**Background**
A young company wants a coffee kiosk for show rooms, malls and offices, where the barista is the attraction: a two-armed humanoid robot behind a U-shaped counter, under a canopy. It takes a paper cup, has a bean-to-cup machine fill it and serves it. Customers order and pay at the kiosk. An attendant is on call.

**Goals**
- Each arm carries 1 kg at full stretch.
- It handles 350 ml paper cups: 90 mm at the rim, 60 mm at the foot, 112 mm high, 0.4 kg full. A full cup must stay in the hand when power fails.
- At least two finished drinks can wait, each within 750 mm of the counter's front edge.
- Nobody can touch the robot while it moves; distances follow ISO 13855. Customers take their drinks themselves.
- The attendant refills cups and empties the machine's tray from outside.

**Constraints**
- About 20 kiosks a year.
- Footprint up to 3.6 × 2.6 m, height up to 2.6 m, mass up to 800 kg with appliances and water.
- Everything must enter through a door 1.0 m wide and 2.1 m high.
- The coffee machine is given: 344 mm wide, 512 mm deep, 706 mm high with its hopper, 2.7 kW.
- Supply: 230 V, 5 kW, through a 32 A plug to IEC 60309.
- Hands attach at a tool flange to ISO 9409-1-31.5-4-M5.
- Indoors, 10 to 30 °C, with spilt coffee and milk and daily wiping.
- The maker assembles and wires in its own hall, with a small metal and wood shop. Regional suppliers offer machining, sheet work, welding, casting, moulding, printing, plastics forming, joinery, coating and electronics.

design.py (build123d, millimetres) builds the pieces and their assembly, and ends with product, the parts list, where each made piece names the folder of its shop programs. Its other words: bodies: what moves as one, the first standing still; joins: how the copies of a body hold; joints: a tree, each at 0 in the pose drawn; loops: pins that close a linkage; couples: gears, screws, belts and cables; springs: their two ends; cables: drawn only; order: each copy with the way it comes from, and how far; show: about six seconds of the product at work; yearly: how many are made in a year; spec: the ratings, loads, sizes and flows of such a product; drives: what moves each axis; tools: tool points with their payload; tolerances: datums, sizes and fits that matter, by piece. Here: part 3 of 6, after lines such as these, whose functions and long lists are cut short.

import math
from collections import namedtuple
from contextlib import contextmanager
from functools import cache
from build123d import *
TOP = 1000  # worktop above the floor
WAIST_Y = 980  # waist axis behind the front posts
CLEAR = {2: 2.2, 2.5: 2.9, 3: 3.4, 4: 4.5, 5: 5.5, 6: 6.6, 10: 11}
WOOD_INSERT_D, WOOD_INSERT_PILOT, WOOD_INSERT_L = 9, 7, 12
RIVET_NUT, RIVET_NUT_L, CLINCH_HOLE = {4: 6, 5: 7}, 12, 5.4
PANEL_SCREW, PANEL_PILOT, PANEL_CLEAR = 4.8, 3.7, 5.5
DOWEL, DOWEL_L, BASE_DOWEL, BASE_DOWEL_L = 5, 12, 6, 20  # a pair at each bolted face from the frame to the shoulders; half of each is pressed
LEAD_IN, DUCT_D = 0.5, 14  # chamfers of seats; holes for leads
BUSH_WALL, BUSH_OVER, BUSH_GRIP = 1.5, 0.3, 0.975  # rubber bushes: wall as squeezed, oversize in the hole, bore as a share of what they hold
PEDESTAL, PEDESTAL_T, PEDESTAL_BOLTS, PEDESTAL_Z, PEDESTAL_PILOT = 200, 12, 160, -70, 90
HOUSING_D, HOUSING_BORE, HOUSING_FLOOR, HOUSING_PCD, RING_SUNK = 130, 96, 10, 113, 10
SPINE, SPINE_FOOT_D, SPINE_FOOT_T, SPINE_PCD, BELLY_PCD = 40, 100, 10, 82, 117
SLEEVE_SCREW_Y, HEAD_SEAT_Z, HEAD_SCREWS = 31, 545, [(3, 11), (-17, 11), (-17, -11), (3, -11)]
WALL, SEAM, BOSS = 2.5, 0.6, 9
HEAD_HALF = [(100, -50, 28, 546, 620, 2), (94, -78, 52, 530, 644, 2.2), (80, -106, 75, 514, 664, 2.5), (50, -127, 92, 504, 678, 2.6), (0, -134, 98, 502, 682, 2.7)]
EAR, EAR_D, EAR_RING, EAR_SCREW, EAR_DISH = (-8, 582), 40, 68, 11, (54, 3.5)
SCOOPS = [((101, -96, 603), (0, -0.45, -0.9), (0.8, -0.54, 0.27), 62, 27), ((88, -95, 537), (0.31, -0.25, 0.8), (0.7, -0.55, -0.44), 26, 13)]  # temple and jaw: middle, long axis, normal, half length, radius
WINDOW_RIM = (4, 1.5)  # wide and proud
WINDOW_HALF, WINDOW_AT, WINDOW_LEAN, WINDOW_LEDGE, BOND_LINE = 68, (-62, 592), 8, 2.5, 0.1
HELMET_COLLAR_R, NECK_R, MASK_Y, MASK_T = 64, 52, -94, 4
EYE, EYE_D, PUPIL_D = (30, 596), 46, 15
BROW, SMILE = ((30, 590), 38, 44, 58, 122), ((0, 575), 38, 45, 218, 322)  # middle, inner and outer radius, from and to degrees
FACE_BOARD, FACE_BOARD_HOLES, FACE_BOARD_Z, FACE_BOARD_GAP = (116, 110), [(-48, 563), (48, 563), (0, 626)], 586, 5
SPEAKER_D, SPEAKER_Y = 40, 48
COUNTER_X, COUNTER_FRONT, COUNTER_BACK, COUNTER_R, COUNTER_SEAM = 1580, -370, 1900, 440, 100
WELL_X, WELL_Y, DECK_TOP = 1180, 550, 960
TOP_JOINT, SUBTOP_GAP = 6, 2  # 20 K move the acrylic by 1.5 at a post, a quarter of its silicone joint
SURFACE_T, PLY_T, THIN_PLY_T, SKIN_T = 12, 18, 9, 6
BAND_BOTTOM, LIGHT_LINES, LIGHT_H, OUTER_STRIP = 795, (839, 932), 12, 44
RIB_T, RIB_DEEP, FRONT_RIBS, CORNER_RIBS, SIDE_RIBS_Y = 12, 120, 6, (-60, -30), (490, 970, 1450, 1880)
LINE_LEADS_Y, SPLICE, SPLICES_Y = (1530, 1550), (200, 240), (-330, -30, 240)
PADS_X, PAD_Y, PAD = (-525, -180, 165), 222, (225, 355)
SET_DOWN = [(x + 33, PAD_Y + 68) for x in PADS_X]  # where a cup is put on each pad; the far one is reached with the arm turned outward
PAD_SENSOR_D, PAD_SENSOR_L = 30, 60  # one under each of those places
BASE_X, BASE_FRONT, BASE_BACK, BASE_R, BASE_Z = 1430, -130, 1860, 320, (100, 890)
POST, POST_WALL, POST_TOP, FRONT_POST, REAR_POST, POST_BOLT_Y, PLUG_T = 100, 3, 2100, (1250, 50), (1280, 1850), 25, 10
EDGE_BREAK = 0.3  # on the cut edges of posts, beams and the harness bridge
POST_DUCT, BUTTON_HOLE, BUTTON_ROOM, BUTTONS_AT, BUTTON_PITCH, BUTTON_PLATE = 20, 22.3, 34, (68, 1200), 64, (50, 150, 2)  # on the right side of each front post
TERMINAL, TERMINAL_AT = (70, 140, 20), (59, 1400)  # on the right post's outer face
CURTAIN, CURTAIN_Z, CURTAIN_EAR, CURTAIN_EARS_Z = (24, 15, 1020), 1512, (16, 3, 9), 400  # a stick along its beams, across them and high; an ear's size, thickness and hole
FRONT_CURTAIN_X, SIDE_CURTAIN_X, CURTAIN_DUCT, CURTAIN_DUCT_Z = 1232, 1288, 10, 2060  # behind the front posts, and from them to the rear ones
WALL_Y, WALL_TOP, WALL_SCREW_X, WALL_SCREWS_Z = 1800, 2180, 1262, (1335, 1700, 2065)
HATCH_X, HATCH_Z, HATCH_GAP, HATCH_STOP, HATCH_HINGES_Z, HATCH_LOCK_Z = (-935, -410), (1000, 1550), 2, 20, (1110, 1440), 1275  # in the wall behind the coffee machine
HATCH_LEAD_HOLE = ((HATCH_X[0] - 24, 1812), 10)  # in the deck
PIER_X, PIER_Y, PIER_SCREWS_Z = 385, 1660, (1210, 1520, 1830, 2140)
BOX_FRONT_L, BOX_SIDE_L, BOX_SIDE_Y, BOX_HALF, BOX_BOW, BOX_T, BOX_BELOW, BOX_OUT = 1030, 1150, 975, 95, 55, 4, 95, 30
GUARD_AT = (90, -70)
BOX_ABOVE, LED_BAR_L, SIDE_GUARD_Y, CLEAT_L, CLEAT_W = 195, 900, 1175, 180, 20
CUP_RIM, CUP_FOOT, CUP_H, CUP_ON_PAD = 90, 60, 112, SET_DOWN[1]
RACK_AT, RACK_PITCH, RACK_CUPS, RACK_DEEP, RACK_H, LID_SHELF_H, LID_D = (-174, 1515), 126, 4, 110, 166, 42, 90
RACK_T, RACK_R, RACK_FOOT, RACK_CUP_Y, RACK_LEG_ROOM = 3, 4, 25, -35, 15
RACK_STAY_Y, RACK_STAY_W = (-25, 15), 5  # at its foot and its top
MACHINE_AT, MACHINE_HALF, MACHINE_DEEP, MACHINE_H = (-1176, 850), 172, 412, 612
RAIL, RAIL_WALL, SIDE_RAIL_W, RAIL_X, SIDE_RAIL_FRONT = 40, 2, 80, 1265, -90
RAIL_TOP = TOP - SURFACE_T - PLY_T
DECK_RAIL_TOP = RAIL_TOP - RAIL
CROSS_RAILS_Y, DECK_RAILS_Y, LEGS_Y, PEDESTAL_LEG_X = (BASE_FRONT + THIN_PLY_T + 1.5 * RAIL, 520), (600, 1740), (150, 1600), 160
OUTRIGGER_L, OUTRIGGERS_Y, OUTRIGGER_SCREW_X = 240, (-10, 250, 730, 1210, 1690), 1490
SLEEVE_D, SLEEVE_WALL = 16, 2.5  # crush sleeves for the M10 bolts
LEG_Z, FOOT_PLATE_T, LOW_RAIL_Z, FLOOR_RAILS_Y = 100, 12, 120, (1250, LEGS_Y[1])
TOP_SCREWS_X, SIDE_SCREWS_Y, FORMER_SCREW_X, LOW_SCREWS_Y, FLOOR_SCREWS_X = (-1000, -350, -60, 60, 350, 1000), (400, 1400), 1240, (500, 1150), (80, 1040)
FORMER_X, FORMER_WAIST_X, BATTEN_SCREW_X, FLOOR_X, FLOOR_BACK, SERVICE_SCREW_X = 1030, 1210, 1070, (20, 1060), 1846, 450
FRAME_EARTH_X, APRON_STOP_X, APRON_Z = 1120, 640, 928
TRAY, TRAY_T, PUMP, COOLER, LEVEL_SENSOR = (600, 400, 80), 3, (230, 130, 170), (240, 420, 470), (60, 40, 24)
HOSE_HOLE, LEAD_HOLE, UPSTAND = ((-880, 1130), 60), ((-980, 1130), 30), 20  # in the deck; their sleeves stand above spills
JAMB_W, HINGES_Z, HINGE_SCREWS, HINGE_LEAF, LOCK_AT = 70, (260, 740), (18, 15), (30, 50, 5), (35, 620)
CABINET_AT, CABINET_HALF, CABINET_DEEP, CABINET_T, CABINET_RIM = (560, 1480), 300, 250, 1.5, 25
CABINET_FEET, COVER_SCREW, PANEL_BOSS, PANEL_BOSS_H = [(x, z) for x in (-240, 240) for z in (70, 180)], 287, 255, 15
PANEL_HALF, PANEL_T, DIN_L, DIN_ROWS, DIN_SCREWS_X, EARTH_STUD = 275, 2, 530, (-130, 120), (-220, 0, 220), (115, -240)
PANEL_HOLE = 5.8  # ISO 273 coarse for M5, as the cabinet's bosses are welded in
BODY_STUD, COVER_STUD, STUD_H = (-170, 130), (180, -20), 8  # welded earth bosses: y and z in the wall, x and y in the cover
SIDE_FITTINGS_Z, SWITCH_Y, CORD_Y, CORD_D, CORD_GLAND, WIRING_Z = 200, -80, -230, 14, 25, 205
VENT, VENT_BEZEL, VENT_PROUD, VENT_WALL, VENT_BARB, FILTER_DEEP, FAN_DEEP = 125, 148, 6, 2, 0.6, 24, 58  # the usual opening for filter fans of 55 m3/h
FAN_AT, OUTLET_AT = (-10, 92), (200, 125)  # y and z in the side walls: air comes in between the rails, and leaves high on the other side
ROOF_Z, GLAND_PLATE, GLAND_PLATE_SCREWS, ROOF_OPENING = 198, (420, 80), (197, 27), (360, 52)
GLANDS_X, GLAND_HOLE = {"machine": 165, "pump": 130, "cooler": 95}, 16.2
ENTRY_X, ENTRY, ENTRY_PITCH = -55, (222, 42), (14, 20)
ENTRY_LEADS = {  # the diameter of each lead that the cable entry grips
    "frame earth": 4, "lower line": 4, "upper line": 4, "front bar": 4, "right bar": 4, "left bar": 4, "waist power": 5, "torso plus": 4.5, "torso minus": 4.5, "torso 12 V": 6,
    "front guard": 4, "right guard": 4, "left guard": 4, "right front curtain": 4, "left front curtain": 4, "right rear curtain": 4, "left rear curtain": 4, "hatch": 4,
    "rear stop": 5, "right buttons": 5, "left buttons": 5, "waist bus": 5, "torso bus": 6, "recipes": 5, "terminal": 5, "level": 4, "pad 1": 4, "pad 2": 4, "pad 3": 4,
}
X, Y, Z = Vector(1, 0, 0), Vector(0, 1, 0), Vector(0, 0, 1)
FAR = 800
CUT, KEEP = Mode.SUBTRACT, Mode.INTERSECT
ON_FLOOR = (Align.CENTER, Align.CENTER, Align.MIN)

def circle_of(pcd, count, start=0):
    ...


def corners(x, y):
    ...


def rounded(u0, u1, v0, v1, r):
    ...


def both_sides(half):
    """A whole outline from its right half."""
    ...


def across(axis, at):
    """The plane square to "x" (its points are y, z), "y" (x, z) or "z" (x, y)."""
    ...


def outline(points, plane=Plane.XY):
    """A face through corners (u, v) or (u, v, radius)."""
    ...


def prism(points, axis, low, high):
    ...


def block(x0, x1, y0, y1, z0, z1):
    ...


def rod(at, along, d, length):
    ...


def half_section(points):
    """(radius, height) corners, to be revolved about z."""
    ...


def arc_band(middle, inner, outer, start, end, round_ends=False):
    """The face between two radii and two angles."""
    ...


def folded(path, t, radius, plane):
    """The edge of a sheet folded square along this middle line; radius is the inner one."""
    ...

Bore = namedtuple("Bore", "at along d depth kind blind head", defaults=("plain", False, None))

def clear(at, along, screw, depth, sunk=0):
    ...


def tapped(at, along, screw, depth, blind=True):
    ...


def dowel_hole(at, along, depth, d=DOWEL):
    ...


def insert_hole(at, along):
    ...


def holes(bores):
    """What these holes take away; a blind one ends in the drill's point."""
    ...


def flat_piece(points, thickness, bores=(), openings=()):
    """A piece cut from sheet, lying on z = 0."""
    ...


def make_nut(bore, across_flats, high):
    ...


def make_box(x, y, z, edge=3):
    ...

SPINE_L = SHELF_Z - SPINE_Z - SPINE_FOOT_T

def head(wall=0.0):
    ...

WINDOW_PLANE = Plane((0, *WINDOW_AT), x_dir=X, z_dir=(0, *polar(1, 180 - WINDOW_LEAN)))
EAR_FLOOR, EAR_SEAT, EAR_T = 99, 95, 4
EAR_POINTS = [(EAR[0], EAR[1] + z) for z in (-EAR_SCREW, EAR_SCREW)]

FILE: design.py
@cache
def make_left_helmet():
    """One half of the helmet, with its dished ear ring, scoops in temple and jaw, a crease over the ear, a rim along the window and half the collar."""
    side = HEAD_HALF[0][0]
    ear_ring = Plane((0, *EAR), z_dir=X) * Solid.revolve(half_section([(0, 90), (EAR_RING / 2 + 4, 90), (EAR_RING / 2 - 3, side + 4, 5), (0, side + 4)]), 360, Axis.Z)
    dish = Solid.make_cone(EAR_DISH[0] / 2, EAR_D / 2, EAR_DISH[1], Plane((side + 4, *EAR), z_dir=-X))

    def scoops(grow):
        half_oval = lambda a, b: Face(Wire([Edge.make_ellipse(a, b, start_angle=0, end_angle=180), Edge.make_line((-a, 0), (a, 0))]))
        return [Plane(at, x_dir=along, z_dir=normal) * Solid.revolve(half_oval(half + grow, r + grow), 360, Axis.X) for at, along, normal, half, r in SCOOPS]

    with BuildPart() as helmet:
        add(head())
        add(block(SEAM / 2, FAR, -FAR, FAR, 0, FAR), mode=KEEP)
        add(ear_ring)
        add(rod((0, 0, 470), Z, 2 * HELMET_COLLAR_R, 70) & prism([(-70, 497), (70, 482), (70, 540), (-70, 540)], "x", SEAM / 2, FAR))
        add(Pos(0, -WINDOW_RIM[1], 0) * head() & WINDOW_PLANE * block(WINDOW_HALF, WINDOW_HALF + WINDOW_RIM[0], -FAR, FAR, 0, FAR))
        add([*scoops(0), dish], mode=CUT)
        add(head(WALL).cut(rod((EAR_SEAT, *EAR), X, EAR_D + 6, 20), *scoops(WALL - 0.5)), mode=CUT)
        add(rod((0, 0, 470), Z, 2 * (HELMET_COLLAR_R - WALL), 72), mode=CUT)
        add(WINDOW_PLANE * block(-WINDOW_HALF - 0.3, WINDOW_HALF + 0.3, -FAR, FAR, -WINDOW_LEDGE - 0.3, FAR), mode=CUT)
        add(prism([(-34, 629), (44, 627), (44, 631), (-34, 633)], "x", 0, FAR), mode=CUT)
        add(rod((EAR_FLOOR, *EAR), X, EAR_D + 0.4, 10), mode=CUT)
        add(holes(clear((EAR_FLOOR, y, z), -X, 3, EAR_FLOOR - EAR_SEAT) for y, z in EAR_POINTS), mode=CUT)
    return helmet.part


def make_ear_disc():
    """Its two sunken screws hold the helmet too."""
    with BuildPart() as disc:
        Cylinder(EAR_D / 2, EAR_T, align=ON_FLOOR)
        chamfer(disc.edges().sort_by(Axis.Z)[-1], 1)
        add(holes(clear((0, y, EAR_T), -Z, 3, EAR_T, EAR_T / 2) for y in (-EAR_SCREW, EAR_SCREW)), mode=CUT)
    return disc.part


def make_face_window():
    """Lies on its trim plane, as it leaves the forming tool."""
    with BuildPart() as window:
        add(block(-WINDOW_HALF, WINDOW_HALF, -FAR, FAR, 0, FAR))
        add(WINDOW_PLANE.location.inverse() * head(), mode=KEEP)
        add(WINDOW_PLANE.location.inverse() * head(WALL), mode=CUT)
    return window.part


def brow_face(grow=0.0):
    _, inner, outer, start, end = BROW
    return arc_band((0, 0), inner - grow, outer + grow, start, end, True)


def smile_face(grow=0.0):
    _, inner, outer, start, end = SMILE
    return arc_band((0, 0), inner - grow, outer + grow, start, end, True)


def make_light_guide(face):
    with BuildPart() as guide:
        extrude(face, MASK_T, dir=Z)
    return guide.part


FRAME_T = 4
EYES = [(side * EYE[0], EYE[1]) for side in (1, -1)]
BROWS = [(side * BROW[0][0], BROW[0][1]) for side in (1, -1)]


def make_head_frame():
    """The black mask behind the window, on a platform that carries the speaker and reaches out to both ears."""
    back, seat, board = MASK_Y + MASK_T, HEAD_SEAT_Z, MASK_Y + MASK_T + FACE_BOARD_GAP
    guides = [Pos(*p) * Face(Wire.make_circle(EYE_D / 2 + 0.15)) for p in EYES] + [Pos(*p) * brow_face(0.15) for p in BROWS] + [Pos(*SMILE[0]) * smile_face(0.15)]
    with BuildPart() as frame:
        add(head(WALL + 0.6))
        add(block(-WINDOW_HALF - 3, WINDOW_HALF + 3, MASK_Y, -42, 0, FAR), mode=KEEP)
        add(head() & WINDOW_PLANE * block(-WINDOW_HALF, WINDOW_HALF, -FAR, FAR, -WINDOW_LEDGE, -BOND_LINE))
        add(head(2 * WALL) & block(-FAR, FAR, back, FAR, 0, FAR), mode=CUT)
        add(rod((0, 0, 470), Z, 2 * HELMET_COLLAR_R + 2, 72), mode=CUT)
        add([block(side * 60, side * 68, back - 1, 0, 562, 574) for side in (1, -1)])
        add(prism(both_sides([(0, seat), (60, seat), (EAR_SEAT, 562), (EAR_SEAT, 602), (EAR_SEAT - 10, 602), (56, seat + 10), (28, seat + FRAME_T), (0, seat + FRAME_T)]), "y", EAR[0] - 5, EAR[0] + 5))
        add(prism(rounded(-26, 26, -20, SPEAKER_Y + 24, 12), "z", seat, seat + FRAME_T))
        add([rod((x, back, z), Y, BOSS - 1, FACE_BOARD_GAP) for x, z in FACE_BOARD_HOLES])
        extrude([across("y", MASK_Y) * guide for guide in guides], MASK_T, dir=Y, mode=CUT)
        add(holes([clear((x, y, seat), Z, 3, FRAME_T) for x, y in HEAD_SCREWS] + [Bore((0, SPEAKER_Y, seat), Z, SPEAKER_D - 8, FRAME_T)]), mode=CUT)
        add(holes([insert_hole((x, board, z), -Y) for x, z in FACE_BOARD_HOLES] + [insert_hole((side * EAR_SEAT, y, z), -X * side) for side in (1, -1) for y, z in EAR_POINTS]), mode=CUT)
    return frame.part


def make_speaker():
    with BuildPart() as speaker:
        revolve(half_section([(SPEAKER_D / 2 - 3, 0), (SPEAKER_D / 2, 0), (SPEAKER_D / 2, 3), (11, 8), (11, 14), (0, 14), (0, 4)]))
    return speaker.part


# ================================================================ kiosk frame
SIDE_RAIL_L = COUNTER_BACK - SIDE_RAIL_FRONT
CROSS_HALF, DECK_HALF = RAIL_X - SIDE_RAIL_W / 2, RAIL_X + SIDE_RAIL_W / 2
BEAM_HALF, LED_DUCT = REAR_POST[0] + POST / 2, LED_BAR_L / 2 + 25
POST_BOLTS = [(x, y + dy) for x, y in (FRONT_POST, REAR_POST) for dy in (-POST_BOLT_Y, POST_BOLT_Y)]


def through(x, y, d, height=RAIL):
    return Bore((x, y, height / 2), -Z, d, height)


def sunk_bolt(x, y):
    """The bolt's head passes the beam's upper wall, and bears on the lower one."""
    return Bore((x, y, POST / 2), -Z, CLEAR[10], POST, head=(18, 2 * POST_WALL))


def sunk_screw(x, way=Z):
    """A panel screw that points this way passes the first wall, and bears on the second."""
    return Bore(tuple(X * x - way * RAIL / 2), way, PANEL_CLEAR, RAIL, head=(11, 2 * POST_WALL))


def duct(x, wall, d=DUCT_D):
    return Bore(tuple(X * x + wall * POST / 2), -wall, d, 2 * POST_WALL)


# A front post's x runs upward; its back is toward -z, and the kiosk's right toward -y.
BUTTON_POINTS, BUTTON_PLATE_SCREWS, TERMINAL_SCREWS = ([(0, way * v) for way in (1, -1)] for v in (BUTTON_PITCH / 2, BUTTON_PLATE[1] / 2 - 10, TERMINAL[1] / 2 - 8))
BUTTON_SEAT, TERMINAL_SEAT = (Vector(z - RAIL_TOP, -POST / 2, FRONT_POST[1] - y) for y, z in (BUTTONS_AT, TERMINAL_AT))
BUTTON_HOLES = [Bore(tuple(BUTTON_SEAT + X * v), Y, BUTTON_ROOM, 2 * POST_WALL) for _, v in BUTTON_POINTS] + [tapped(tuple(BUTTON_SEAT + X * v), Y, 4, POST_WALL, False) for _, v in BUTTON_PLATE_SCREWS]
TERMINAL_HOLES = [Bore(tuple(TERMINAL_SEAT), Y, DUCT_D, 2 * POST_WALL), *(tapped(tuple(TERMINAL_SEAT + X * v), Y, 4, POST_WALL, False) for _, v in TERMINAL_SCREWS)]
FRONT_EAR, SIDE_EAR = (size / 2 + CURTAIN_EAR[2] for size in CURTAIN[:2])  # from a stick's middle to its screws

def curtain_holes(screws_y, duct_y, wall):
    """In the wall of a post that faces along z (1) or against it (-1)."""
    screws = [tapped((CURTAIN_Z + way * CURTAIN_EARS_Z - RAIL_TOP, y, wall * POST / 2), -Z * wall, 4, POST_WALL, False) for y in screws_y for way in (1, -1)]
    return [*screws, Bore((CURTAIN_DUCT_Z - RAIL_TOP, duct_y, wall * POST / 2), -Z * wall, CURTAIN_DUCT, 2 * POST_WALL)]


def front_post_holes(side):
    *screws_y, duct_y = (side * (FRONT_POST[0] - x) for x in (FRONT_CURTAIN_X + FRONT_EAR, SIDE_CURTAIN_X - SIDE_EAR, SIDE_CURTAIN_X))
    return BUTTON_HOLES + curtain_holes(screws_y, duct_y, -1) + TERMINAL_HOLES * (side > 0)


def rear_post_holes(side):
    """A rear post's y runs toward the kiosk's middle."""
    nuts = [Bore((z - RAIL_TOP, REAR_POST[0] - WALL_SCREW_X, side * POST / 2), -Z * side, RIVET_NUT[5], POST_WALL) for z in WALL_SCREWS_Z]
    return nuts + curtain_holes([REAR_POST[0] - SIDE_CURTAIN_X - SIDE_EAR], REAR_POST[0] - SIDE_CURTAIN_X, side)


# Each is (width, height, wall, length, holes), and the edge break of those that hands reach. A side rail's x runs backward, and its y toward the middle on the right side.
RAILS = {
    "Side rail": (SIDE_RAIL_W, RAIL, 3, SIDE_RAIL_L, [through(y - SIDE_RAIL_FRONT, RAIL_X - x, SLEEVE_D) for x, y in POST_BOLTS] + [through(y - SIDE_RAIL_FRONT, 0, PANEL_CLEAR) for y in SIDE_SCREWS_Y]
                  + [through(y - SIDE_RAIL_FRONT, RAIL_X - x, POST_DUCT) for x, y in (FRONT_POST, REAR_POST)]),
    "Cross rail": (RAIL, RAIL, RAIL_WALL, 2 * CROSS_HALF, [sunk_screw(CROSS_HALF + x) for x in TOP_SCREWS_X]),
    "Deck rail": (RAIL, RAIL, RAIL_WALL, 2 * DECK_HALF, [sunk_screw(DECK_HALF + x) for x in TOP_SCREWS_X] + [through(DECK_HALF + side * FORMER_SCREW_X, 0, PANEL_PILOT) for side in (1, -1)]),
    "Pedestal rail": (RAIL, RAIL, RAIL_WALL, 2 * DECK_HALF, [through(DECK_HALF + side * PEDESTAL_BOLTS / 2, 0, SLEEVE_D) for side in (1, -1)] + [dowel_hole((DECK_HALF, 0, RAIL / 2), -Z, 2 * RAIL_WALL, BASE_DOWEL)]),
    "Outrigger": (RAIL, RAIL, RAIL_WALL, OUTRIGGER_L, [sunk_screw(OUTRIGGER_SCREW_X - DECK_HALF)]),
    "Low side rail": (RAIL, RAIL, RAIL_WALL, LEGS_Y[1] - LEGS_Y[0] - RAIL, [sunk_screw(y - LEGS_Y[0] - RAIL / 2, -Z) for y in LOW_SCREWS_Y]),
    "Low cross rail": (RAIL, RAIL, RAIL_WALL, 2 * RAIL_X - RAIL, [through(RAIL_X - RAIL / 2 + side * x, 0, PANEL_PILOT) for side in (1, -1) for x in FLOOR_SCREWS_X]
                       + [Bore((RAIL_X - RAIL / 2 + FRAME_EARTH_X, 0, RAIL / 2), -Z, RIVET_NUT[4], RAIL_WALL)]),
    "Leg": (RAIL, RAIL, RAIL_WALL, DECK_RAIL_TOP - LEG_Z, []),
    "Pedestal leg": (RAIL, RAIL, RAIL_WALL, DECK_RAIL_TOP - RAIL - LEG_Z, []),
    "Front post": (POST, POST, POST_WALL, POST_TOP - RAIL_TOP, front_post_holes(-1), EDGE_BREAK),
    "Order post": (POST, POST, POST_WALL, POST_TOP - RAIL_TOP, front_post_holes(1), EDGE_BREAK),
    "Rear post": (POST, POST, POST_WALL, POST_TOP - RAIL_TOP, rear_post_holes(1), EDGE_BREAK),
    "Left rear post": (POST, POST, POST_WALL, POST_TOP - RAIL_TOP, rear_post_holes(-1), EDGE_BREAK),
    "Front beam": (POST, POST, POST_WALL, 2 * BEAM_HALF, [sunk_bolt(BEAM_HALF + side * FRONT_POST[0], y) for side in (1, -1) for y in (-POST_BOLT_Y, POST_BOLT_Y)]
                   + [duct(BEAM_HALF + FRONT_POST[0], -Z, POST_DUCT), duct(BEAM_HALF + LED_DUCT, Z), duct(BEAM_HALF + GUARD_AT[0], -Y)], EDGE_BREAK),
    "Side beam": (POST, POST, POST_WALL, COUNTER_BACK - POST, [sunk_bolt(REAR_POST[1] + y - POST, 0) for y in (-POST_BOLT_Y, POST_BOLT_Y)] + [duct(REAR_POST[1] - POST, -Z, POST_DUCT), duct(BOX_SIDE_Y + LED_DUCT - POST, Z), duct(SIDE_GUARD_Y - POST, -Z)], EDGE_BREAK),
    "Spine tube": (SPINE, SPINE, RAIL_WALL, SPINE_L, []),
}
FOOT_PLATE_HOLES = [tapped((0, 0, 0), Z, 12, FOOT_PLATE_T, False)]
PLUG_HOLES = [tapped((0, y, 0), Z, 10, PLUG_T, False) for y in (-POST_BOLT_Y, POST_BOLT_Y)]


def make_foot_plate():
    half = RAIL / 2 + 4
    return flat_piece(rounded(-half, half, -half, half, 4), FOOT_PLATE_T, FOOT_PLATE_HOLES)


def make_post_plug():
    half = POST / 2 - POST_WALL - 0.1
    return flat_piece(rounded(-half, half, -half, half, 4), PLUG_T, [*PLUG_HOLES, Bore((0, 0, 0), Z, POST_DUCT, PLUG_T)])


CASTOR_H, CASTOR_STUD = LEG_Z - FOOT_PLATE_T, 15


def make_levelling_foot():
    """A castor whose foot is wound down, so that its wheel is off the floor."""
    with BuildPart() as foot:
        add([rod((0, 0, CASTOR_H), Z, 12, CASTOR_STUD), rod((0, 0, CASTOR_H - 14), Z, 56, 14)])
        add(prism([(-38, 48), (8, 48), (20, 22, 8), (46, 22, 8), (50, 62, 10), (30, CASTOR_H - 14), (-38, CASTOR_H - 14, 6)], "x", -20, 20))
        add([rod((-12.5, 34, 31), X, 50, 25), rod((0, -16, 0), Z, 46, 10), rod((0, -16, 10), Z, 14, 28), rod((0, -16, 38), Z, 44, 10)])
    return foot.part


def make_button_plate():
    wide, high, t = BUTTON_PLATE
    bores = [Bore((u, v, 0), Z, BUTTON_HOLE, t) for u, v in BUTTON_POINTS] + [clear((u, v, 0), Z, 4, t) for u, v in BUTTON_PLATE_SCREWS]
    return flat_piece(rounded(-wide / 2, wide / 2, -high / 2, high / 2, 6), t, bores)


def make_terminal():
    deep = TERMINAL[2]
    with BuildPart() as case:
        add(make_box(*TERMINAL, 6))
        add([prism(rounded(-29, 29, -30, 54, 2), "z", deep - 0.5, deep), block(-28, 28, -44, -42, 4, deep), rod((0, 0, 0), Z, 18, 4)], mode=CUT)  # screen, card slot and socket
        add(holes(clear((u, v, deep), -Z, 4, deep, deep - 6) for u, v in TERMINAL_SCREWS), mode=CUT)
    return case.part


def make_curtain(wide, deep, window):
    """A stick with two ears toward +x, its back on z = 0 and its length along y. `window` is the way that its beams go."""
    half, (ear, t, hole) = CURTAIN[2] / 2, CURTAIN_EAR
    middle = Vector(0, 0, deep / 2) + window * CURTAIN[0] / 2
    with BuildPart() as stick:
        add(prism(rounded(-wide / 2, wide / 2, 0, deep, 1.5), "y", -half, half))
        add([prism(rounded(0, wide / 2 + ear, y - ear / 2, y + ear / 2, 3), "z", 0, t) for y in (-CURTAIN_EARS_Z, CURTAIN_EARS_Z)])
        add(Plane(middle, x_dir=Y, z_dir=window) * block(2 - half, half - 2, -4, 4, -0.5, 0), mode=CUT)
        add(holes(clear((wide / 2 + hole, y, 0), Z, 4, t) for y in (-CURTAIN_EARS_Z, CURTAIN_EARS_Z)), mode=CUT)
    return stick.part


def make_beam_cap():
    """Closes a canopy beam, and rounds its corner."""
    half, inner = POST / 2, POST / 2 - POST_WALL - 0.15
    with BuildPart() as cap:
        add(prism([(0, -half), (14, -half, 13), (14, half, 13), (0, half)], "z", -half, half))
        add(prism(rounded(-inner, inner, -inner, inner, 4), "x", -15, 0))
        add(prism(rounded(3 - inner, inner - 3, 3 - inner, inner - 3, 2), "x", -15, 9), mode=CUT)
    return cap.part


# ================================================================ counter
FORMER_R, BASE_CORNER_X, BASE_CORNERS_Y = BASE_R - THIN_PLY_T, BASE_X - BASE_R, (BASE_FRONT + BASE_R, BASE_BACK - BASE_R)
BASE_H, BATTENS_Y = BASE_Z[1] - BASE_Z[0], (BASE_FRONT + THIN_PLY_T + RAIL / 2, BASE_BACK - THIN_PLY_T - RAIL / 2)


def pilots(points, thickness=PLY_T):
    return [Bore((x, y, 0), Z, PANEL_PILOT, thickness) for x, y in points]


def clearances(points, thickness):
    return [Bore((x, y, 0), Z, PANEL_CLEAR, thickness) for x, y in points]


def make_former():
    """Gives an end of the base its rounded shape; it slides in over two legs"""
    front, back, side, leg = BASE_FRONT + THIN_PLY_T, BASE_BACK - THIN_PLY_T, BASE_X - THIN_PLY_T, RAIL / 2 + 1
    first, last = LEGS_Y
    slots = [(FORMER_X, last + leg), (RAIL_X + leg, last + leg), (RAIL_X + leg, last - leg), (FORMER_WAIST_X, last - leg),
             (FORMER_WAIST_X, first + leg), (RAIL_X + leg, first + leg), (RAIL_X + leg, first - leg), (FORMER_X, first - leg)]
    screws = pilots([*((RAIL_X, y) for y in LOW_SCREWS_Y), *((BATTEN_SCREW_X, y) for y in BATTENS_Y)]) + clearances([(FORMER_SCREW_X, y) for y in DECK_RAILS_Y], PLY_T)
    return flat_piece([(FORMER_X, front), (side, front, FORMER_R), (side, back, FORMER_R), (FORMER_X, back), *slots], PLY_T, screws)


SERVICE_SCREWS_X = [BASE_CORNER_X / 2 + side * SERVICE_SCREW_X for side in (1, -1)]
BATTEN_HOLES = [Bore((BASE_CORNER_X + x, RAIL / 2, 0), -Y, WOOD_INSERT_PILOT, WOOD_INSERT_L + 4, blind=True) for x in SERVICE_SCREWS_X]
BATTEN_HOLES += [Bore((BASE_CORNER_X + side * BATTEN_SCREW_X, 0, RAIL / 2), -Z, PANEL_CLEAR, RAIL) for side in (1, -1)]


def make_batten():
    with BuildPart() as batten:
        add(block(0, 2 * BASE_CORNER_X, -RAIL / 2, RAIL / 2, -RAIL / 2, RAIL / 2))
        add(holes(BATTEN_HOLES), mode=CUT)
    return batten.part


BATTENS_Z = (LOW_RAIL_Z + RAIL / 2, BASE_Z[1] - PLY_T - RAIL / 2)
SERVICE_POINTS = [(side * SERVICE_SCREW_X, z) for side in (1, -1) for z in BATTENS_Z]


def make_base_panel(length, screws=(), vented=False):
    half = length / 2 - 1
    vents = [rounded(-150, 150, z, z + 10, 4) for low in (220, 680) for z in range(low, low + 120, 24)]  # air comes in below and leaves above
    return flat_piece([(-half, BASE_Z[0]), (half, BASE_Z[0]), (half, BASE_Z[1]), (-half, BASE_Z[1])], THIN_PLY_T, clearances(screws, THIN_PLY_T), vents * vented)


def make_service_panel():
    return make_base_panel(BASE_CORNER_X, SERVICE_POINTS, True)


def hinge_points(heights):
    """The screws of the hinges' fixed leaves, from a door's seam."""
    return [(HINGE_SCREWS[0], z + way * HINGE_SCREWS[1]) for z in heights for way in (1, -1)]


DOOR_W, HINGE_POINTS = BASE_CORNER_X - JAMB_W, hinge_points(HINGES_Z)


def make_door_jamb():
    return make_base_panel(JAMB_W, [(u - JAMB_W / 2, z) for u, z in HINGE_POINTS])


def make_service_door():
    with BuildPart() as door:
        add(make_base_panel(DOOR_W, [(DOOR_W / 2 - u, z) for u, z in HINGE_POINTS], True))
        add(rod((LOCK_AT[0] - DOOR_W / 2, LOCK_AT[1], 0), Z, BUTTON_HOLE, THIN_PLY_T), mode=CUT)
    return door.part


KNUCKLE_D = 12


def make_hinge_leaf(side):
    """Lies on z = 0 and toward this side, with its pin along y. The fixed leaf (1) has the pin and the outer knuckles."""
    (wide, high, t), (u, v), axis = HINGE_LEAF, HINGE_SCREWS, KNUCKLE_D / 2
    spans = [(-high / 2, -13), (13, high / 2)] if side > 0 else [(-12.9, 12.9)]
    with BuildPart() as leaf:
        add(block(side * (axis + 0.5), side * wide, -high / 2, high / 2, 0, t))
        add([solid for y0, y1 in spans for solid in (rod((0, y0, axis), Y, KNUCKLE_D, y1 - y0), block(0, side * KNUCKLE_D, y0, y1, 0, t))])
        add(rod((0, -high / 2, axis), Y, 6 if side > 0 else 6.1, high), mode=Mode.ADD if side > 0 else CUT)
        add(holes(clear((side * u, way * v, 0), Z, 5, t) for way in (1, -1)), mode=CUT)
    return leaf.part


LOCK_L, LOCK_SQUARE, CAM_T = 18, 8, 2
LOCK_THREAD = [Bore((0, 0, -LOCK_L - CAM_T), Z, 4, 8)]


def make_lock_barrel():
    """The door's face is at z = 0."""
    with BuildPart() as barrel:
        revolve(half_section([(7, 0.1 - LOCK_L), (11, 0.1 - LOCK_L), (11, 0), (14, 0), (14, 4), (7, 4)]))
    return barrel.part


def make_lock_handle():
    with BuildPart() as handle:
        revolve(half_section([(0, -LOCK_L), (6.95, -LOCK_L), (6.95, 4.1), (12, 4.1), (12, 12), (0, 12)]))
        add([prism(rounded(-24, 24, 12, 28, 5), "y", -4, 4), block(-LOCK_SQUARE / 2, LOCK_SQUARE / 2, -LOCK_SQUARE / 2, LOCK_SQUARE / 2, -LOCK_L - CAM_T + 0.2, -LOCK_L)])
        add(holes(LOCK_THREAD), mode=CUT)
    return handle.part


def make_lock_cam(panel):
    """Its tongue lies behind the next panel; it is cranked for a thin one."""
    hub, tongue, half = -LOCK_L - CAM_T / 2, -panel - CAM_T / 2, LOCK_SQUARE / 2 + 0.05
    with BuildPart() as cam:
        extrude(folded([(10, hub), *[(-22, hub), (-22, tongue)] * (panel < LOCK_L), (-50, tongue)], CAM_T, 1, Plane.XZ), 9, both=True)
        add(block(-half, half, -half, half, -FAR, FAR), mode=CUT)
    return cam.part


def make_corner_panel():
    with BuildPart() as panel:
        extrude(arc_band((0, 0), FORMER_R, BASE_R, 0, 90), BASE_H, dir=Z)
    return panel.part


FLOOR_POINTS, FLOOR_Y = [(x, y) for x in FLOOR_SCREWS_X for y in FLOOR_RAILS_Y], (FLOOR_RAILS_Y[0] - RAIL / 2, FLOOR_BACK)
FLOOR_HOLES = clearances(FLOOR_POINTS, PLY_T) + pilots((CABINET_AT[0] - x, CABINET_AT[1] + z) for x, z in CABINET_FEET)


def make_floor_board():
    (x0, x1), (y0, y1) = FLOOR_X, FLOOR_Y
    return flat_piece([(x0, y0), (x1, y0), (x1, y1), (x0, y1)], PLY_T, FLOOR_HOLES)


def notch(post, gap, edge):
    """The corners of a notch round a post, from its outer side; it opens to the back, at this edge."""
    (x, y), half, r = post, POST / 2 + gap, 2 * POST_WALL + gap
    return [(x + half, edge), (x + half, y - half, r), (x - half, y - half, r), (x - half, edge)]


# The edges of the worktops that a silicone joint follows.
FRONT_TOP_EDGE = [(COUNTER_X, COUNTER_SEAM), *notch(FRONT_POST, TOP_JOINT, COUNTER_SEAM), (WELL_X - TOP_JOINT, COUNTER_SEAM, TOP_JOINT), (WELL_X - TOP_JOINT, WELL_Y)]
SIDE_TOP_FRONT = [(WELL_X, COUNTER_SEAM + TOP_JOINT), (COUNTER_X, COUNTER_SEAM + TOP_JOINT)]
SIDE_TOP_BACK = [(COUNTER_X, COUNTER_BACK - TOP_JOINT), *notch(REAR_POST, TOP_JOINT, COUNTER_BACK - TOP_JOINT), (WELL_X, COUNTER_BACK - TOP_JOINT)]


def make_top_joint(post, plan):
    """Silicone in the worktop's colour, gunned in between these edges and the post"""
    with BuildPart() as joint:
        extrude(outline(plan), SURFACE_T, dir=Z)
        add(prism(notch(post, 0, post[1] + POST / 2), "z", 0, SURFACE_T), mode=CUT)
    return joint.part


def make_side_worktop():
    return flat_piece(SIDE_TOP_FRONT + SIDE_TOP_BACK, SURFACE_T)


def pad_plan(x=0, y=0, play=0.0):
    return rounded(x - PAD[0] / 2 - play, x + PAD[0] / 2 + play, y - PAD[1] / 2 - play, y + PAD[1] / 2 + play, 8)


def make_front_worktop():
    return flat_piece(both_sides([(0, COUNTER_FRONT), (COUNTER_X, COUNTER_FRONT, COUNTER_R), *FRONT_TOP_EDGE, (0, WELL_Y)]), SURFACE_T, openings=[pad_plan(x, PAD_Y, 0.4) for x in PADS_X])


def make_front_subtop(side):
    screws = [(x, y) for x in TOP_SCREWS_X if x * side > 0 for y in CROSS_RAILS_Y] + [(side * OUTRIGGER_SCREW_X, y) for y in OUTRIGGERS_Y if y < COUNTER_SEAM]
    sensors = [Bore((x, y, 0), Z, PAD_SENSOR_D + 2 * BUSH_WALL, PLY_T) for x, y in SET_DOWN if x * side > 0]
    x, front, well, back = COUNTER_X - SKIN_T, COUNTER_FRONT + SKIN_T, WELL_X + SKIN_T, WELL_Y - SKIN_T
    plan = [(0, front), (x, front, COUNTER_R - SKIN_T), (x, COUNTER_SEAM), *notch(FRONT_POST, SUBTOP_GAP, COUNTER_SEAM), (well, COUNTER_SEAM), (well, back), (0, back)]
    return flat_piece([(side * p[0], *p[1:]) for p in plan], PLY_T, pilots(screws) + sensors)


def make_side_subtop():
    x, well, front = COUNTER_X - SKIN_T, WELL_X + SKIN_T, COUNTER_SEAM + SUBTOP_GAP
    plan = [(well, front), (x, front), (x, COUNTER_BACK), *notch(REAR_POST, SUBTOP_GAP, COUNTER_BACK), (well, COUNTER_BACK)]
    return flat_piece(plan, PLY_T, pilots([(RAIL_X, y) for y in SIDE_SCREWS_Y] + [(OUTRIGGER_SCREW_X, y) for y in OUTRIGGERS_Y if y > COUNTER_SEAM]))


DECK_X, DECK_FRONT = WELL_X + 20, WELL_Y - 8
RACK_HALF = RACK_CUPS * RACK_PITCH / 2 + RACK_LEG_ROOM
RACK_POINTS = [(x, y) for x in (-RACK_HALF - RACK_FOOT / 2 - 3, RACK_HALF + RACK_FOOT / 2 + 3) for y in (-RACK_DEEP / 2 + 15, RACK_DEEP / 2 - 15)]
DECK_POINTS = [(RACK_AT[0] + x, RACK_AT[1] + y) for x, y in RACK_POINTS]


def service_holes(thickness):
    return [Bore((*at, 0), Z, d, thickness) for at, d in (HOSE_HOLE, LEAD_HOLE)]


def make_deck():
    cut_outs = [Bore((0, WAIST_Y, 0), Z, HOUSING_D + 10, SURFACE_T), *service_holes(SURFACE_T), Bore((*HATCH_LEAD_HOLE[0], 0), Z, HATCH_LEAD_HOLE[1], SURFACE_T)]
    return flat_piece([(-DECK_X, DECK_FRONT), (DECK_X, DECK_FRONT), (DECK_X, COUNTER_BACK), (-DECK_X, COUNTER_BACK)], SURFACE_T, clearances(DECK_POINTS, SURFACE_T) + cut_outs)


def make_subdeck():
    y0, y1, half = WELL_Y + 10, WALL_Y - 20, PEDESTAL / 2 + 2
    screws = [(x, y) for x in TOP_SCREWS_X for y in DECK_RAILS_Y] + DECK_POINTS
    return flat_piece([(-WELL_X + 20, y0), (WELL_X - 20, y0), (WELL_X - 20, y1), (-WELL_X + 20, y1)], PLY_T, [*pilots(screws), *service_holes(PLY_T)],
                      [rounded(-half, half, WAIST_Y - half, WAIST_Y + half, 8)])


def make_strip(length, height, thickness=SKIN_T):
    return flat_piece([(0, 0), (length, 0), (length, height), (0, height)], thickness)


BAND_PATH = [(side * (COUNTER_X - SKIN_T / 2), y) for side, y in ((-1, COUNTER_SEAM), (-1, COUNTER_FRONT + SKIN_T / 2), (1, COUNTER_FRONT + SKIN_T / 2), (1, COUNTER_SEAM))]
MIDDLE_STRIP = LIGHT_LINES[1] - LIGHT_LINES[0] - LIGHT_H
SIDE_BAND_L = COUNTER_BACK - COUNTER_SEAM - 1


def make_band(height):
    with BuildPart() as band:
        extrude(folded(BAND_PATH, SKIN_T, COUNTER_R - SKIN_T, Plane.XY), height, dir=Z)
    return band.part


def make_light_line():
    path = [(BAND_PATH[0][0], COUNTER_BACK), *BAND_PATH[1:3], (BAND_PATH[3][0], COUNTER_BACK)]
    with BuildPart() as line:
        extrude(folded(path, SKIN_T, COUNTER_R - SKIN_T, Plane.XY), LIGHT_H, dir=Z)
    return line.part


# The band's strips and the light lines lie on a plywood backer, which the ribs tie to the subtops
BACKER_H, BACKER_R, CORNER_X, CORNER_Y = RAIL_TOP - BAND_BOTTOM, COUNTER_R - SKIN_T - THIN_PLY_T, COUNTER_X - COUNTER_R, COUNTER_FRONT + COUNTER_R


def make_corner_backer():
    with BuildPart() as backer:
        extrude(arc_band((0, 0), BACKER_R, BACKER_R + THIN_PLY_T, 0, 90), BACKER_H, dir=Z)
    return backer.part


def make_side_backer():
    length = COUNTER_BACK - CORNER_Y
    leads = [Bore((y - CORNER_Y, z + LIGHT_H / 2 - BAND_BOTTOM, 0), Z, 10, THIN_PLY_T) for y, z in zip(LINE_LEADS_Y, LIGHT_LINES)]
    return flat_piece([(0, 0), (length, 0), (length, BACKER_H), (0, BACKER_H)], THIN_PLY_T, leads)


def make_rib():
    return flat_piece([(0, -BACKER_H), (30, -BACKER_H), (RIB_DEEP, -40), (RIB_DEEP, 0), (0, 0)], RIB_T)


def make_rear_apron():
    """Its middle is cut high, so that the service door and panel pass under it"""
    x, z = BASE_CORNER_X + 15, BASE_Z[1] + 5
    plan = both_sides([(0, z), (x, z, 12), (x, BAND_BOTTOM), (COUNTER_X, BAND_BOTTOM), (COUNTER_X, TOP), (WELL_X, TOP), (WELL_X, DECK_TOP), (0, DECK_TOP)])
    return flat_piece(plan, SKIN_T, [Bore((-APRON_STOP_X, APRON_Z, 0), Z, BUTTON_HOLE, SKIN_T)])


# ================================================================ rear wall and light boxes
def make_wall_panel(screws=(), openings=()):
    plan = [(0.5, DECK_TOP), (WELL_X - 1, DECK_TOP), (WELL_X - 1, TOP + 1), (REAR_POST[0], TOP + 1), (REAR_POST[0], POST_TOP - 1), (REAR_POST[0] - POST / 2 - 1, POST_TOP - 1), (REAR_POST[0] - POST / 2 - 1, WALL_TOP), (0.5, WALL_TOP)]
    return flat_piece(plan, PLY_T, clearances([*((WALL_SCREW_X, z) for z in WALL_SCREWS_Z), *screws], PLY_T), openings)


HATCH_W, HATCH_HINGE_POINTS = HATCH_X[1] - HATCH_X[0], hinge_points(HATCH_HINGES_Z)


def make_hatch_wall():
    """The left wall panel. Through its hatch the attendant, who stands on the floor behind the kiosk, fills the rack and empties the machine's tray"""
    return make_wall_panel([(u - HATCH_X[0], z) for u, z in HATCH_HINGE_POINTS], [rounded(-HATCH_X[1], -HATCH_X[0], *HATCH_Z, 3)])


def make_hatch():
    """From the seam at its hinges"""
    bores = [*clearances([(-u, z) for u, z in HATCH_HINGE_POINTS], THIN_PLY_T), Bore((LOCK_AT[0] - HATCH_W, HATCH_LOCK_Z, 0), Z, BUTTON_HOLE, THIN_PLY_T)]
    return flat_piece(rounded(HATCH_GAP - HATCH_W, -HATCH_GAP, HATCH_Z[0] + HATCH_GAP, HATCH_Z[1] - HATCH_GAP, 2), THIN_PLY_T, bores)


def make_hatch_stop():
    return make_strip(HATCH_W - 2 * HATCH_STOP, HATCH_STOP, PLY_T - THIN_PLY_T)


PIER_DEEP = WALL_Y - PIER_Y - 2 * PLY_T
PIER_POINTS = [(side * (PIER_X - PLY_T / 2), z) for side in (1, -1) for z in PIER_SCREWS_Z]
PIER_SIDE_HOLES = [Bore((0, z, PLY_T / 2), X, PANEL_PILOT, 24, blind=True) for z in PIER_SCREWS_Z]


def make_pier_side():
    return flat_piece([(0, DECK_TOP), (PIER_DEEP, DECK_TOP), (PIER_DEEP, WALL_TOP), (0, WALL_TOP)], PLY_T, PIER_SIDE_HOLES)


def make_pier_front():
    return flat_piece([(-PIER_X, DECK_TOP), (PIER_X, DECK_TOP), (PIER_X, WALL_TOP), (-PIER_X, WALL_TOP)], PLY_T, clearances(PIER_POINTS, PLY_T))


BOX_INSIDE = BOX_BELOW + BOX_ABOVE - 2 * BOX_T


def box_bow(length):
    """Outer radius and half angle of a light box's bowed face."""
    radius = (length ** 2 / 4 + BOX_BOW ** 2) / (2 * BOX_BOW)
    return radius, math.degrees(math.asin(length / 2 / radius))


def make_box_lid(length):
    with BuildPart() as lid:
        with BuildSketch():
            with BuildLine():
                Polyline((-length / 2, -BOX_HALF), (-length / 2, BOX_HALF), (length / 2, BOX_HALF), (length / 2, -BOX_HALF))
                ThreePointArc((-length / 2, -BOX_HALF), (0, -BOX_HALF - BOX_BOW), (length / 2, -BOX_HALF))
            make_face()
        extrude(amount=BOX_T)
        if length == BOX_FRONT_L:
            add(rod((*GUARD_AT, 0), Z, 10, BOX_T), mode=CUT)  # the guard sensor's lead
    return lid.part


def make_box_face(length):
    radius, angle = box_bow(length)
    with BuildPart() as face:
        extrude(arc_band((0, radius), radius - BOX_T, radius, 270 - angle, 270 + angle), BOX_INSIDE, dir=Z)
    return face.part


def make_box_end(wide):
    """Part of an end wall; an inner and an outer one close round the beam."""
    low, high, beam = BOX_T - BOX_BELOW, BOX_ABOVE - BOX_T, POST / 2 + 0.1
    return flat_piece([(0, low), (wide, low), (wide, high), (0, high), (0, beam), (beam, beam), (beam, -beam), (0, -beam)], BOX_T)


# ================================================================ cup rack, control cabinet and appliances
def rack_path(high, foot):
    x = RACK_HALF - RACK_T / 2
    return [(-x - foot, RACK_T / 2), (-x, RACK_T / 2), (-x, high - RACK_T / 2), (x, high - RACK_T / 2), (x, RACK_T / 2), (x + foot, RACK_T / 2)]


RACK_PATH = rack_path(RACK_H, RACK_FOOT + 3)
LID_SHELF_PATH = [(side * (RACK_HALF + RACK_T / 2), z) for side, z in ((-1, -30), (-1, LID_SHELF_H - RACK_T / 2), (1, LID_SHELF_H - RACK_T / 2), (1, -30))]
SLOTS_X = [(k - (RACK_CUPS - 1) / 2) * RACK_PITCH for k in range(RACK_CUPS)]


def forks(width, z):
    """Slots that open toward the robot."""
    half = width / 2
    return [prism([(x - half, -FAR), (x + half, -FAR), (x + half, RACK_CUP_Y + half, half - 0.5), (x - half, RACK_CUP_Y + half, half - 0.5)], "z", z - 5, z + 5) for x in SLOTS_X]


def make_cup_rack():
    with BuildPart() as rack:
        extrude(folded(RACK_PATH, RACK_T, RACK_R, Plane.XZ), RACK_DEEP / 2, both=True)
        add([*forks(CUP_RIM - 5, RACK_H), prism(rounded(-35, 35, 28, RACK_H - 45, 10), "x", -FAR, FAR)], mode=CUT)
        add(holes(clearances(RACK_POINTS, RACK_T)), mode=CUT)
    return rack.part


def make_lid_shelf():
    with BuildPart() as shelf:
        extrude(folded(LID_SHELF_PATH, RACK_T, RACK_R, Plane.XZ), RACK_DEEP / 2, both=True)
        add(forks(LID_D - 16, LID_SHELF_H), mode=CUT)
    return shelf.part


def make_rack_stay():
    """Props the rack between two cups, behind the jaws' reach."""
    (foot, top), high = RACK_STAY_Y, RACK_H - RACK_T
    return flat_piece([(foot, 0), (foot + RACK_STAY_W, 0), (top + RACK_STAY_W, high), (top, high)], RACK_T)


def make_cup():
    rim, foot = CUP_RIM / 2, CUP_FOOT / 2
    with BuildPart() as cup:
        revolve(half_section([(foot - 0.8, 0), (foot, 0), (rim - 3, CUP_H - 3), (rim, CUP_H - 3, 1), (rim, CUP_H, 1.4), (rim - 3.6, CUP_H), (foot - 0.1, 7), (0, 7), (0, 6), (foot - 0.2, 6)]))
    return cup.part


def make_lid():
    with BuildPart() as lid:
        revolve(half_section([(0, -16), (33, -16), (36, 0), (LID_D / 2, 0), (LID_D / 2, 4), (LID_D / 2 - 1, 4), (LID_D / 2 - 1, 1), (35, 1), (32.2, -15), (0, -15)]))
    return lid.part


PANEL_Z = CABINET_T + PANEL_BOSS_H
DIN_Z = PANEL_Z + PANEL_T
CLINCH_POINTS = [*((x, y) for y in DIN_ROWS for x in DIN_SCREWS_X), EARTH_STUD]
ROOF = Plane((0, CABINET_HALF, ROOF_Z), x_dir=X, z_dir=Y)
VENTS = {name: Plane((side * CABINET_HALF, *at), x_dir=-Z * side, z_dir=X * side) for name, side, at in (("Filter fan", -1, FAN_AT), ("Outlet filter", 1, OUTLET_AT))}
CABINET_THREADS = [Bore((x, y, PANEL_Z), -Z, 5, 12) for x, y in corners(PANEL_BOSS, PANEL_BOSS)] + [Bore((x, y, CABINET_DEEP), -Z, 5, 12) for x, y in corners(COVER_SCREW, COVER_SCREW)]
CABINET_THREADS += [Bore((x, CABINET_HALF, ROOF_Z + z), -Y, 4, 10) for x, z in corners(*GLAND_PLATE_SCREWS)]
BODY_EARTH, COVER_EARTH = Bore((CABINET_HALF - CABINET_T - STUD_H, *BODY_STUD), X, 4, STUD_H - 1), Bore((*COVER_STUD, -STUD_H), Z, 4, STUD_H - 1)  # their faces are bare


def centred(size, x=0, grow=0.0, r=3):
    wide, high = size[0] / 2 + grow, size[1] / 2 + grow
    return rounded(x - wide, x + wide, -high, high, r)


def make_cabinet():
    """A welded steel box with a rim for its cover, blind threaded bosses, and an opening in its roof and in each side."""
    outer, inner, mouth = CABINET_HALF, CABINET_HALF - CABINET_T, CABINET_HALF - CABINET_RIM
    with BuildPart() as box:
        add(block(-outer, outer, -outer, outer, 0, CABINET_DEEP))
        add([block(-inner, inner, -inner, inner, CABINET_T, CABINET_DEEP - CABINET_T), block(-mouth, mouth, -mouth, mouth, CABINET_T, CABINET_DEEP)], mode=CUT)
        add([rod(bore.at, bore.along, 12, PANEL_BOSS_H) for bore in CABINET_THREADS] + [rod(BODY_EARTH.at, X, 12, STUD_H)])
        add(ROOF * prism(centred(ROOF_OPENING), "z", -CABINET_T, 0), mode=CUT)
        add([wall * prism(centred((VENT, VENT)), "z", -CABINET_T, 0) for wall in VENTS.values()], mode=CUT)
        add(holes([*CABINET_THREADS, BODY_EARTH, *(Bore((x, -outer, z), Y, PANEL_CLEAR, CABINET_T) for x, z in CABINET_FEET)]), mode=CUT)
        add(holes(Bore((outer, y, SIDE_FITTINGS_Z), -X, d, CABINET_T) for y, d in ((SWITCH_Y, BUTTON_HOLE), (CORD_Y, CORD_GLAND + 0.2))), mode=CUT)
    return box.part


def make_vent(fan):
    """A louvred bezel on a frame for the filter mat, which snaps into the wall whose face is at z = 0. The fan stands behind the mat."""
    frame_size, half = (VENT - 0.4,) * 2, VENT / 2
    barb = [(half - 1, -CABINET_T), (half + VENT_BARB, -CABINET_T), (half + VENT_BARB, -CABINET_T - 1), (half - 1, -CABINET_T - 6)]
    with BuildPart() as vent:
        add([make_box(VENT_BEZEL, VENT_BEZEL, VENT_PROUD, 6), prism(centred(frame_size), "z", -FILTER_DEEP, 0)])
        add([prism([(side * y, z) for y, z in barb], "x", -10, 10) for side in (1, -1)])
        add(prism(centred(frame_size, grow=-VENT_WALL), "z", -FILTER_DEEP, 0), mode=CUT)
        add([block(-56, 56, y - 4, y + 4, 0, VENT_PROUD) for y in range(-48, 49, 12)], mode=CUT)
        if fan:
            add(prism(centred(frame_size), "z", -FAN_DEEP, -FILTER_DEEP))
            extrude([across("z", -FAN_DEEP) * arc_band((0, 0), 22, 57, start + 5, start + 85) for start in range(0, 360, 90)], FAN_DEEP - FILTER_DEEP, dir=Z, mode=CUT)
    return vent.part

def make_cabinet_cover():
    with BuildPart() as cover:
        extrude(outline(centred((2 * CABINET_HALF,) * 2)), CABINET_T, dir=Z)
        add(rod(COVER_EARTH.at, Z, 12, STUD_H))
        add(holes([COVER_EARTH, *(clear((x, y, 0), Z, 5, CABINET_T) for x, y in corners(COVER_SCREW, COVER_SCREW))]), mode=CUT)
    return cover.part


def make_control_panel():
    """The cabinet's mounting plate"""
    bores = [Bore((x, y, 0), Z, PANEL_HOLE, PANEL_T) for x, y in corners(PANEL_BOSS, PANEL_BOSS)] + [Bore((x, y, 0), Z, CLINCH_HOLE, PANEL_T) for x, y in CLINCH_POINTS]
    return flat_piece(centred((2 * PANEL_HALF - 4,) * 2, r=6), PANEL_T, bores)


def make_gland_plate():
    """Closes the cabinet's roof, and takes the pull of all leads"""
    bores = [clear((x, y, 0), Z, 4, PANEL_T) for x, y in corners(*GLAND_PLATE_SCREWS)] + [Bore((x, 0, 0), Z, GLAND_HOLE, PANEL_T) for x in GLANDS_X.values()]
    return flat_piece(centred(GLAND_PLATE, r=6), PANEL_T, bores, [centred(ENTRY, ENTRY_X)])


ENTRY_HOLES = {lead: (ENTRY_X + (7 - k // 2) * ENTRY_PITCH[0], (k % 2 - 0.5) * ENTRY_PITCH[1]) for k, lead in enumerate(ENTRY_LEADS)}


def make_cable_entry():
    with BuildPart() as entry:
        add([prism(centred(ENTRY, ENTRY_X, BUSH_OVER / 2), "z", -3, PANEL_T), prism(centred(ENTRY, ENTRY_X, 5, 6), "z", PANEL_T, PANEL_T + 4)])
        add([rod((*ENTRY_HOLES[lead], -3), Z, d, 10) for lead, d in ENTRY_LEADS.items()], mode=CUT)
    return entry.part


def make_cord_gland():
    bore, thread = CORD_D / 2, CORD_GLAND / 2
    with BuildPart() as gland:
        revolve(half_section([(bore, -9), (thread, -9), (thread, 8), (15.5, 8), (15.5, 26), (11, 33), (bore, 33)]))
        add(make_nut(CORD_D, 30, 5))
    return gland.part


def make_main_switch():
    """Its neck and knob pass the wall from inside, which is at z = 0."""
    with BuildPart() as switch:
        add([block(-24, 24, -24, 24, -55, 0), rod((0, 0, 0), Z, 22, 12), prism(rounded(-10.5, 10.5, 10, 36, 3), "y", -3, 3)])
    return switch.part


MAINS_PLUG_R, MAINS_PLUG_L = 33, 175


def make_mains_plug():
    """IEC 60309, 32 A, two poles and earth; the cord enters at z = 0."""
    r, length = MAINS_PLUG_R, MAINS_PLUG_L
    with BuildPart() as body:
        revolve(half_section([(CORD_D / 2, 0), (15, 0), (17, 30), (29, 50), (r, 115), (r, 129), (28.6, 129), (28.6, length), (26, length), (26, 132), (0, 132), (0, 30), (CORD_D / 2, 30)]))
        add([rod((x, y, 132), Z, d, 41) for (x, y), d in zip(circle_of(25, 3), (8, 6, 6))])
    return body.part


def make_gland():
    with BuildPart() as gland:
        revolve(half_section([(5, -8), (8, -8), (8, 0), (7.6, 0), (7.6, 5.5), (10.6, 5.5), (10.6, 19), (7.6, 25), (5, 25)]))
        add(make_nut(10, 19, 3.5))
    return gland.part


def make_din_rail():
    """Top hat rail 35 x 7.5, its back on z = 0."""
    with BuildPart() as rail:
        add(prism(both_sides([(0, 0), (13.5, 0), (13.5, 6.5), (17.5, 6.5), (17.5, 7.5), (12.5, 7.5), (12.5, 1), (0, 1)]), "x", -DIN_L / 2, DIN_L / 2))
        add(holes(clear((x, 0, 0), Z, 4, 1) for x in DIN_SCREWS_X), mode=CUT)
    return rail.part


def make_lug():
    with BuildPart() as lug:
        add([rod((0, 0, 0), Z, 8, 0.8), block(-2, 2, 0, 8, 0, 0.8), rod((0, 7, 2.5), Y, 5, 8)])
        Cylinder(4.3 / 2, 2, mode=CUT)
    return lug.part


def make_din_unit(wide, high, deep):
    """A case with its clip for the rail, and a row of terminals above and below."""
    with BuildPart() as unit:
        add(block(-wide / 2, wide / 2, -high / 2, high / 2, 3, deep))
        clip = [(0, 7.5), (15, 7.5), (15, 24), (17.5, 24), (17.5, 6.5), (16.9, 6.5), (16.9, 5.5), (17.7, 3), (0, 3)]
        add([prism(both_sides(clip), "x", -wide / 2, wide / 2), *(block(-wide / 2, wide / 2, side * 19, side * 21, 3, 24) for side in (1, -1))], mode=CUT)
        add([block(-wide / 2, wide / 2, side * (high / 2 - 14), side * high / 2, deep - 18, deep) for side in (1, -1)], mode=CUT)
    return unit.part


def make_stop_button():
    """For a 22.3 hole; the panel's face is at z = 0."""
    with BuildPart() as button:
        revolve(half_section([(0, -50), (10, -50), (10, -30), (11, -30), (11, 0), (15, 0), (15, 4), (10, 4), (10, 9), (20, 9), (20, 18, 7), (0, 18)]))
    return button.part


def make_key_switch():
    with BuildPart() as switch:
        revolve(half_section([(0, -50), (10, -50), (10, -30), (11, -30), (11, 0), (15, 0), (15, 10), (12, 10), (12, 9), (0, 9)]))
        add(block(-1, 1, -5, 5, 0, 10), mode=CUT)  # keyway
    return switch.part


def make_spill_tray():
    with BuildPart() as tray:
        add(make_box(*TRAY, 20))
        add(prism(centred(TRAY, grow=-TRAY_T, r=20 - TRAY_T), "z", TRAY_T, FAR), mode=CUT)
    return tray.part


def make_milk_cooler():
    """Its door is toward +y."""
    wide, deep, high = COOLER
    with BuildPart() as cooler:
        add(make_box(*COOLER, 12))
        add([block(side * (wide / 2 - 2), side * wide, deep / 2 - 43, deep / 2 - 40, 0, high) for side in (1, -1)], mode=CUT)
        add([block(-wide, wide, deep / 2 - 43, deep / 2 - 40, high - 2, high), block(-60, 60, deep / 2 - 20, deep / 2, high - 40, high - 15)], mode=CUT)
    return cooler.part


def make_vessel(points):
    with BuildPart() as vessel:
        revolve(half_section(points))
    return vessel.part


BOTTLE = [(0, 0), (135, 0, 20), (135, 370, 50), (28, 430), (28, 490), (0, 490)]
BUCKET = [(0, 0), (115, 0), (145, 300), (150, 300), (150, 305), (142, 305), (112, 3), (0, 3)]
MACHINE_FEET = 48


def make_machine_body():
    """The coffee machine, from the middle of its back at the deck; it faces +x."""
    half, deep = MACHINE_HALF, MACHINE_DEEP
    with BuildPart() as body:
        add(prism(rounded(2, deep, -half, half, 4), "z", MACHINE_FEET, MACHINE_H))
        add([rod((x, y, 0), Z, 36, MACHINE_FEET) for x in (40, deep - 40) for y in (30 - half, half - 30)])
        add([block(20, 22, side * (half - 1), side * half, 0, FAR) for side in (1, -1)], mode=CUT)  # panel seams
        add([block(0, FAR, side * (half - 1), side * half, MACHINE_H - 10, MACHINE_H - 8) for side in (1, -1)], mode=CUT)
    return body.part


def make_machine_back():
    with BuildPart() as back:
        add(block(0, 2, 4 - MACHINE_HALF, MACHINE_HALF - 4, MACHINE_FEET, MACHINE_H))
        add([block(0, 2, y - 32, y + 32, 282, 362) for y in (-112, 12)], mode=CUT)  # vents
        add([block(-1.5, 0, 50, 130, 480, 562), *(rod((0, y, z), -X, 9, 2) for y in (-140, 0, 140) for z in (70, 590))])
        add([block(-3, 0, 112, 140, 452, 474), block(-14, 0, 114, 138, 424, 446), block(-3, 0, -135, -55, 62, 108), *(rod((0, y, 122), -X, 16, 22) for y in (105, 55))])  # switch, socket plate, unions
        add([block(-3, -1, y - 11, y + 11, 72, 98) for y in (-113, -77)], mode=CUT)
    return back.part
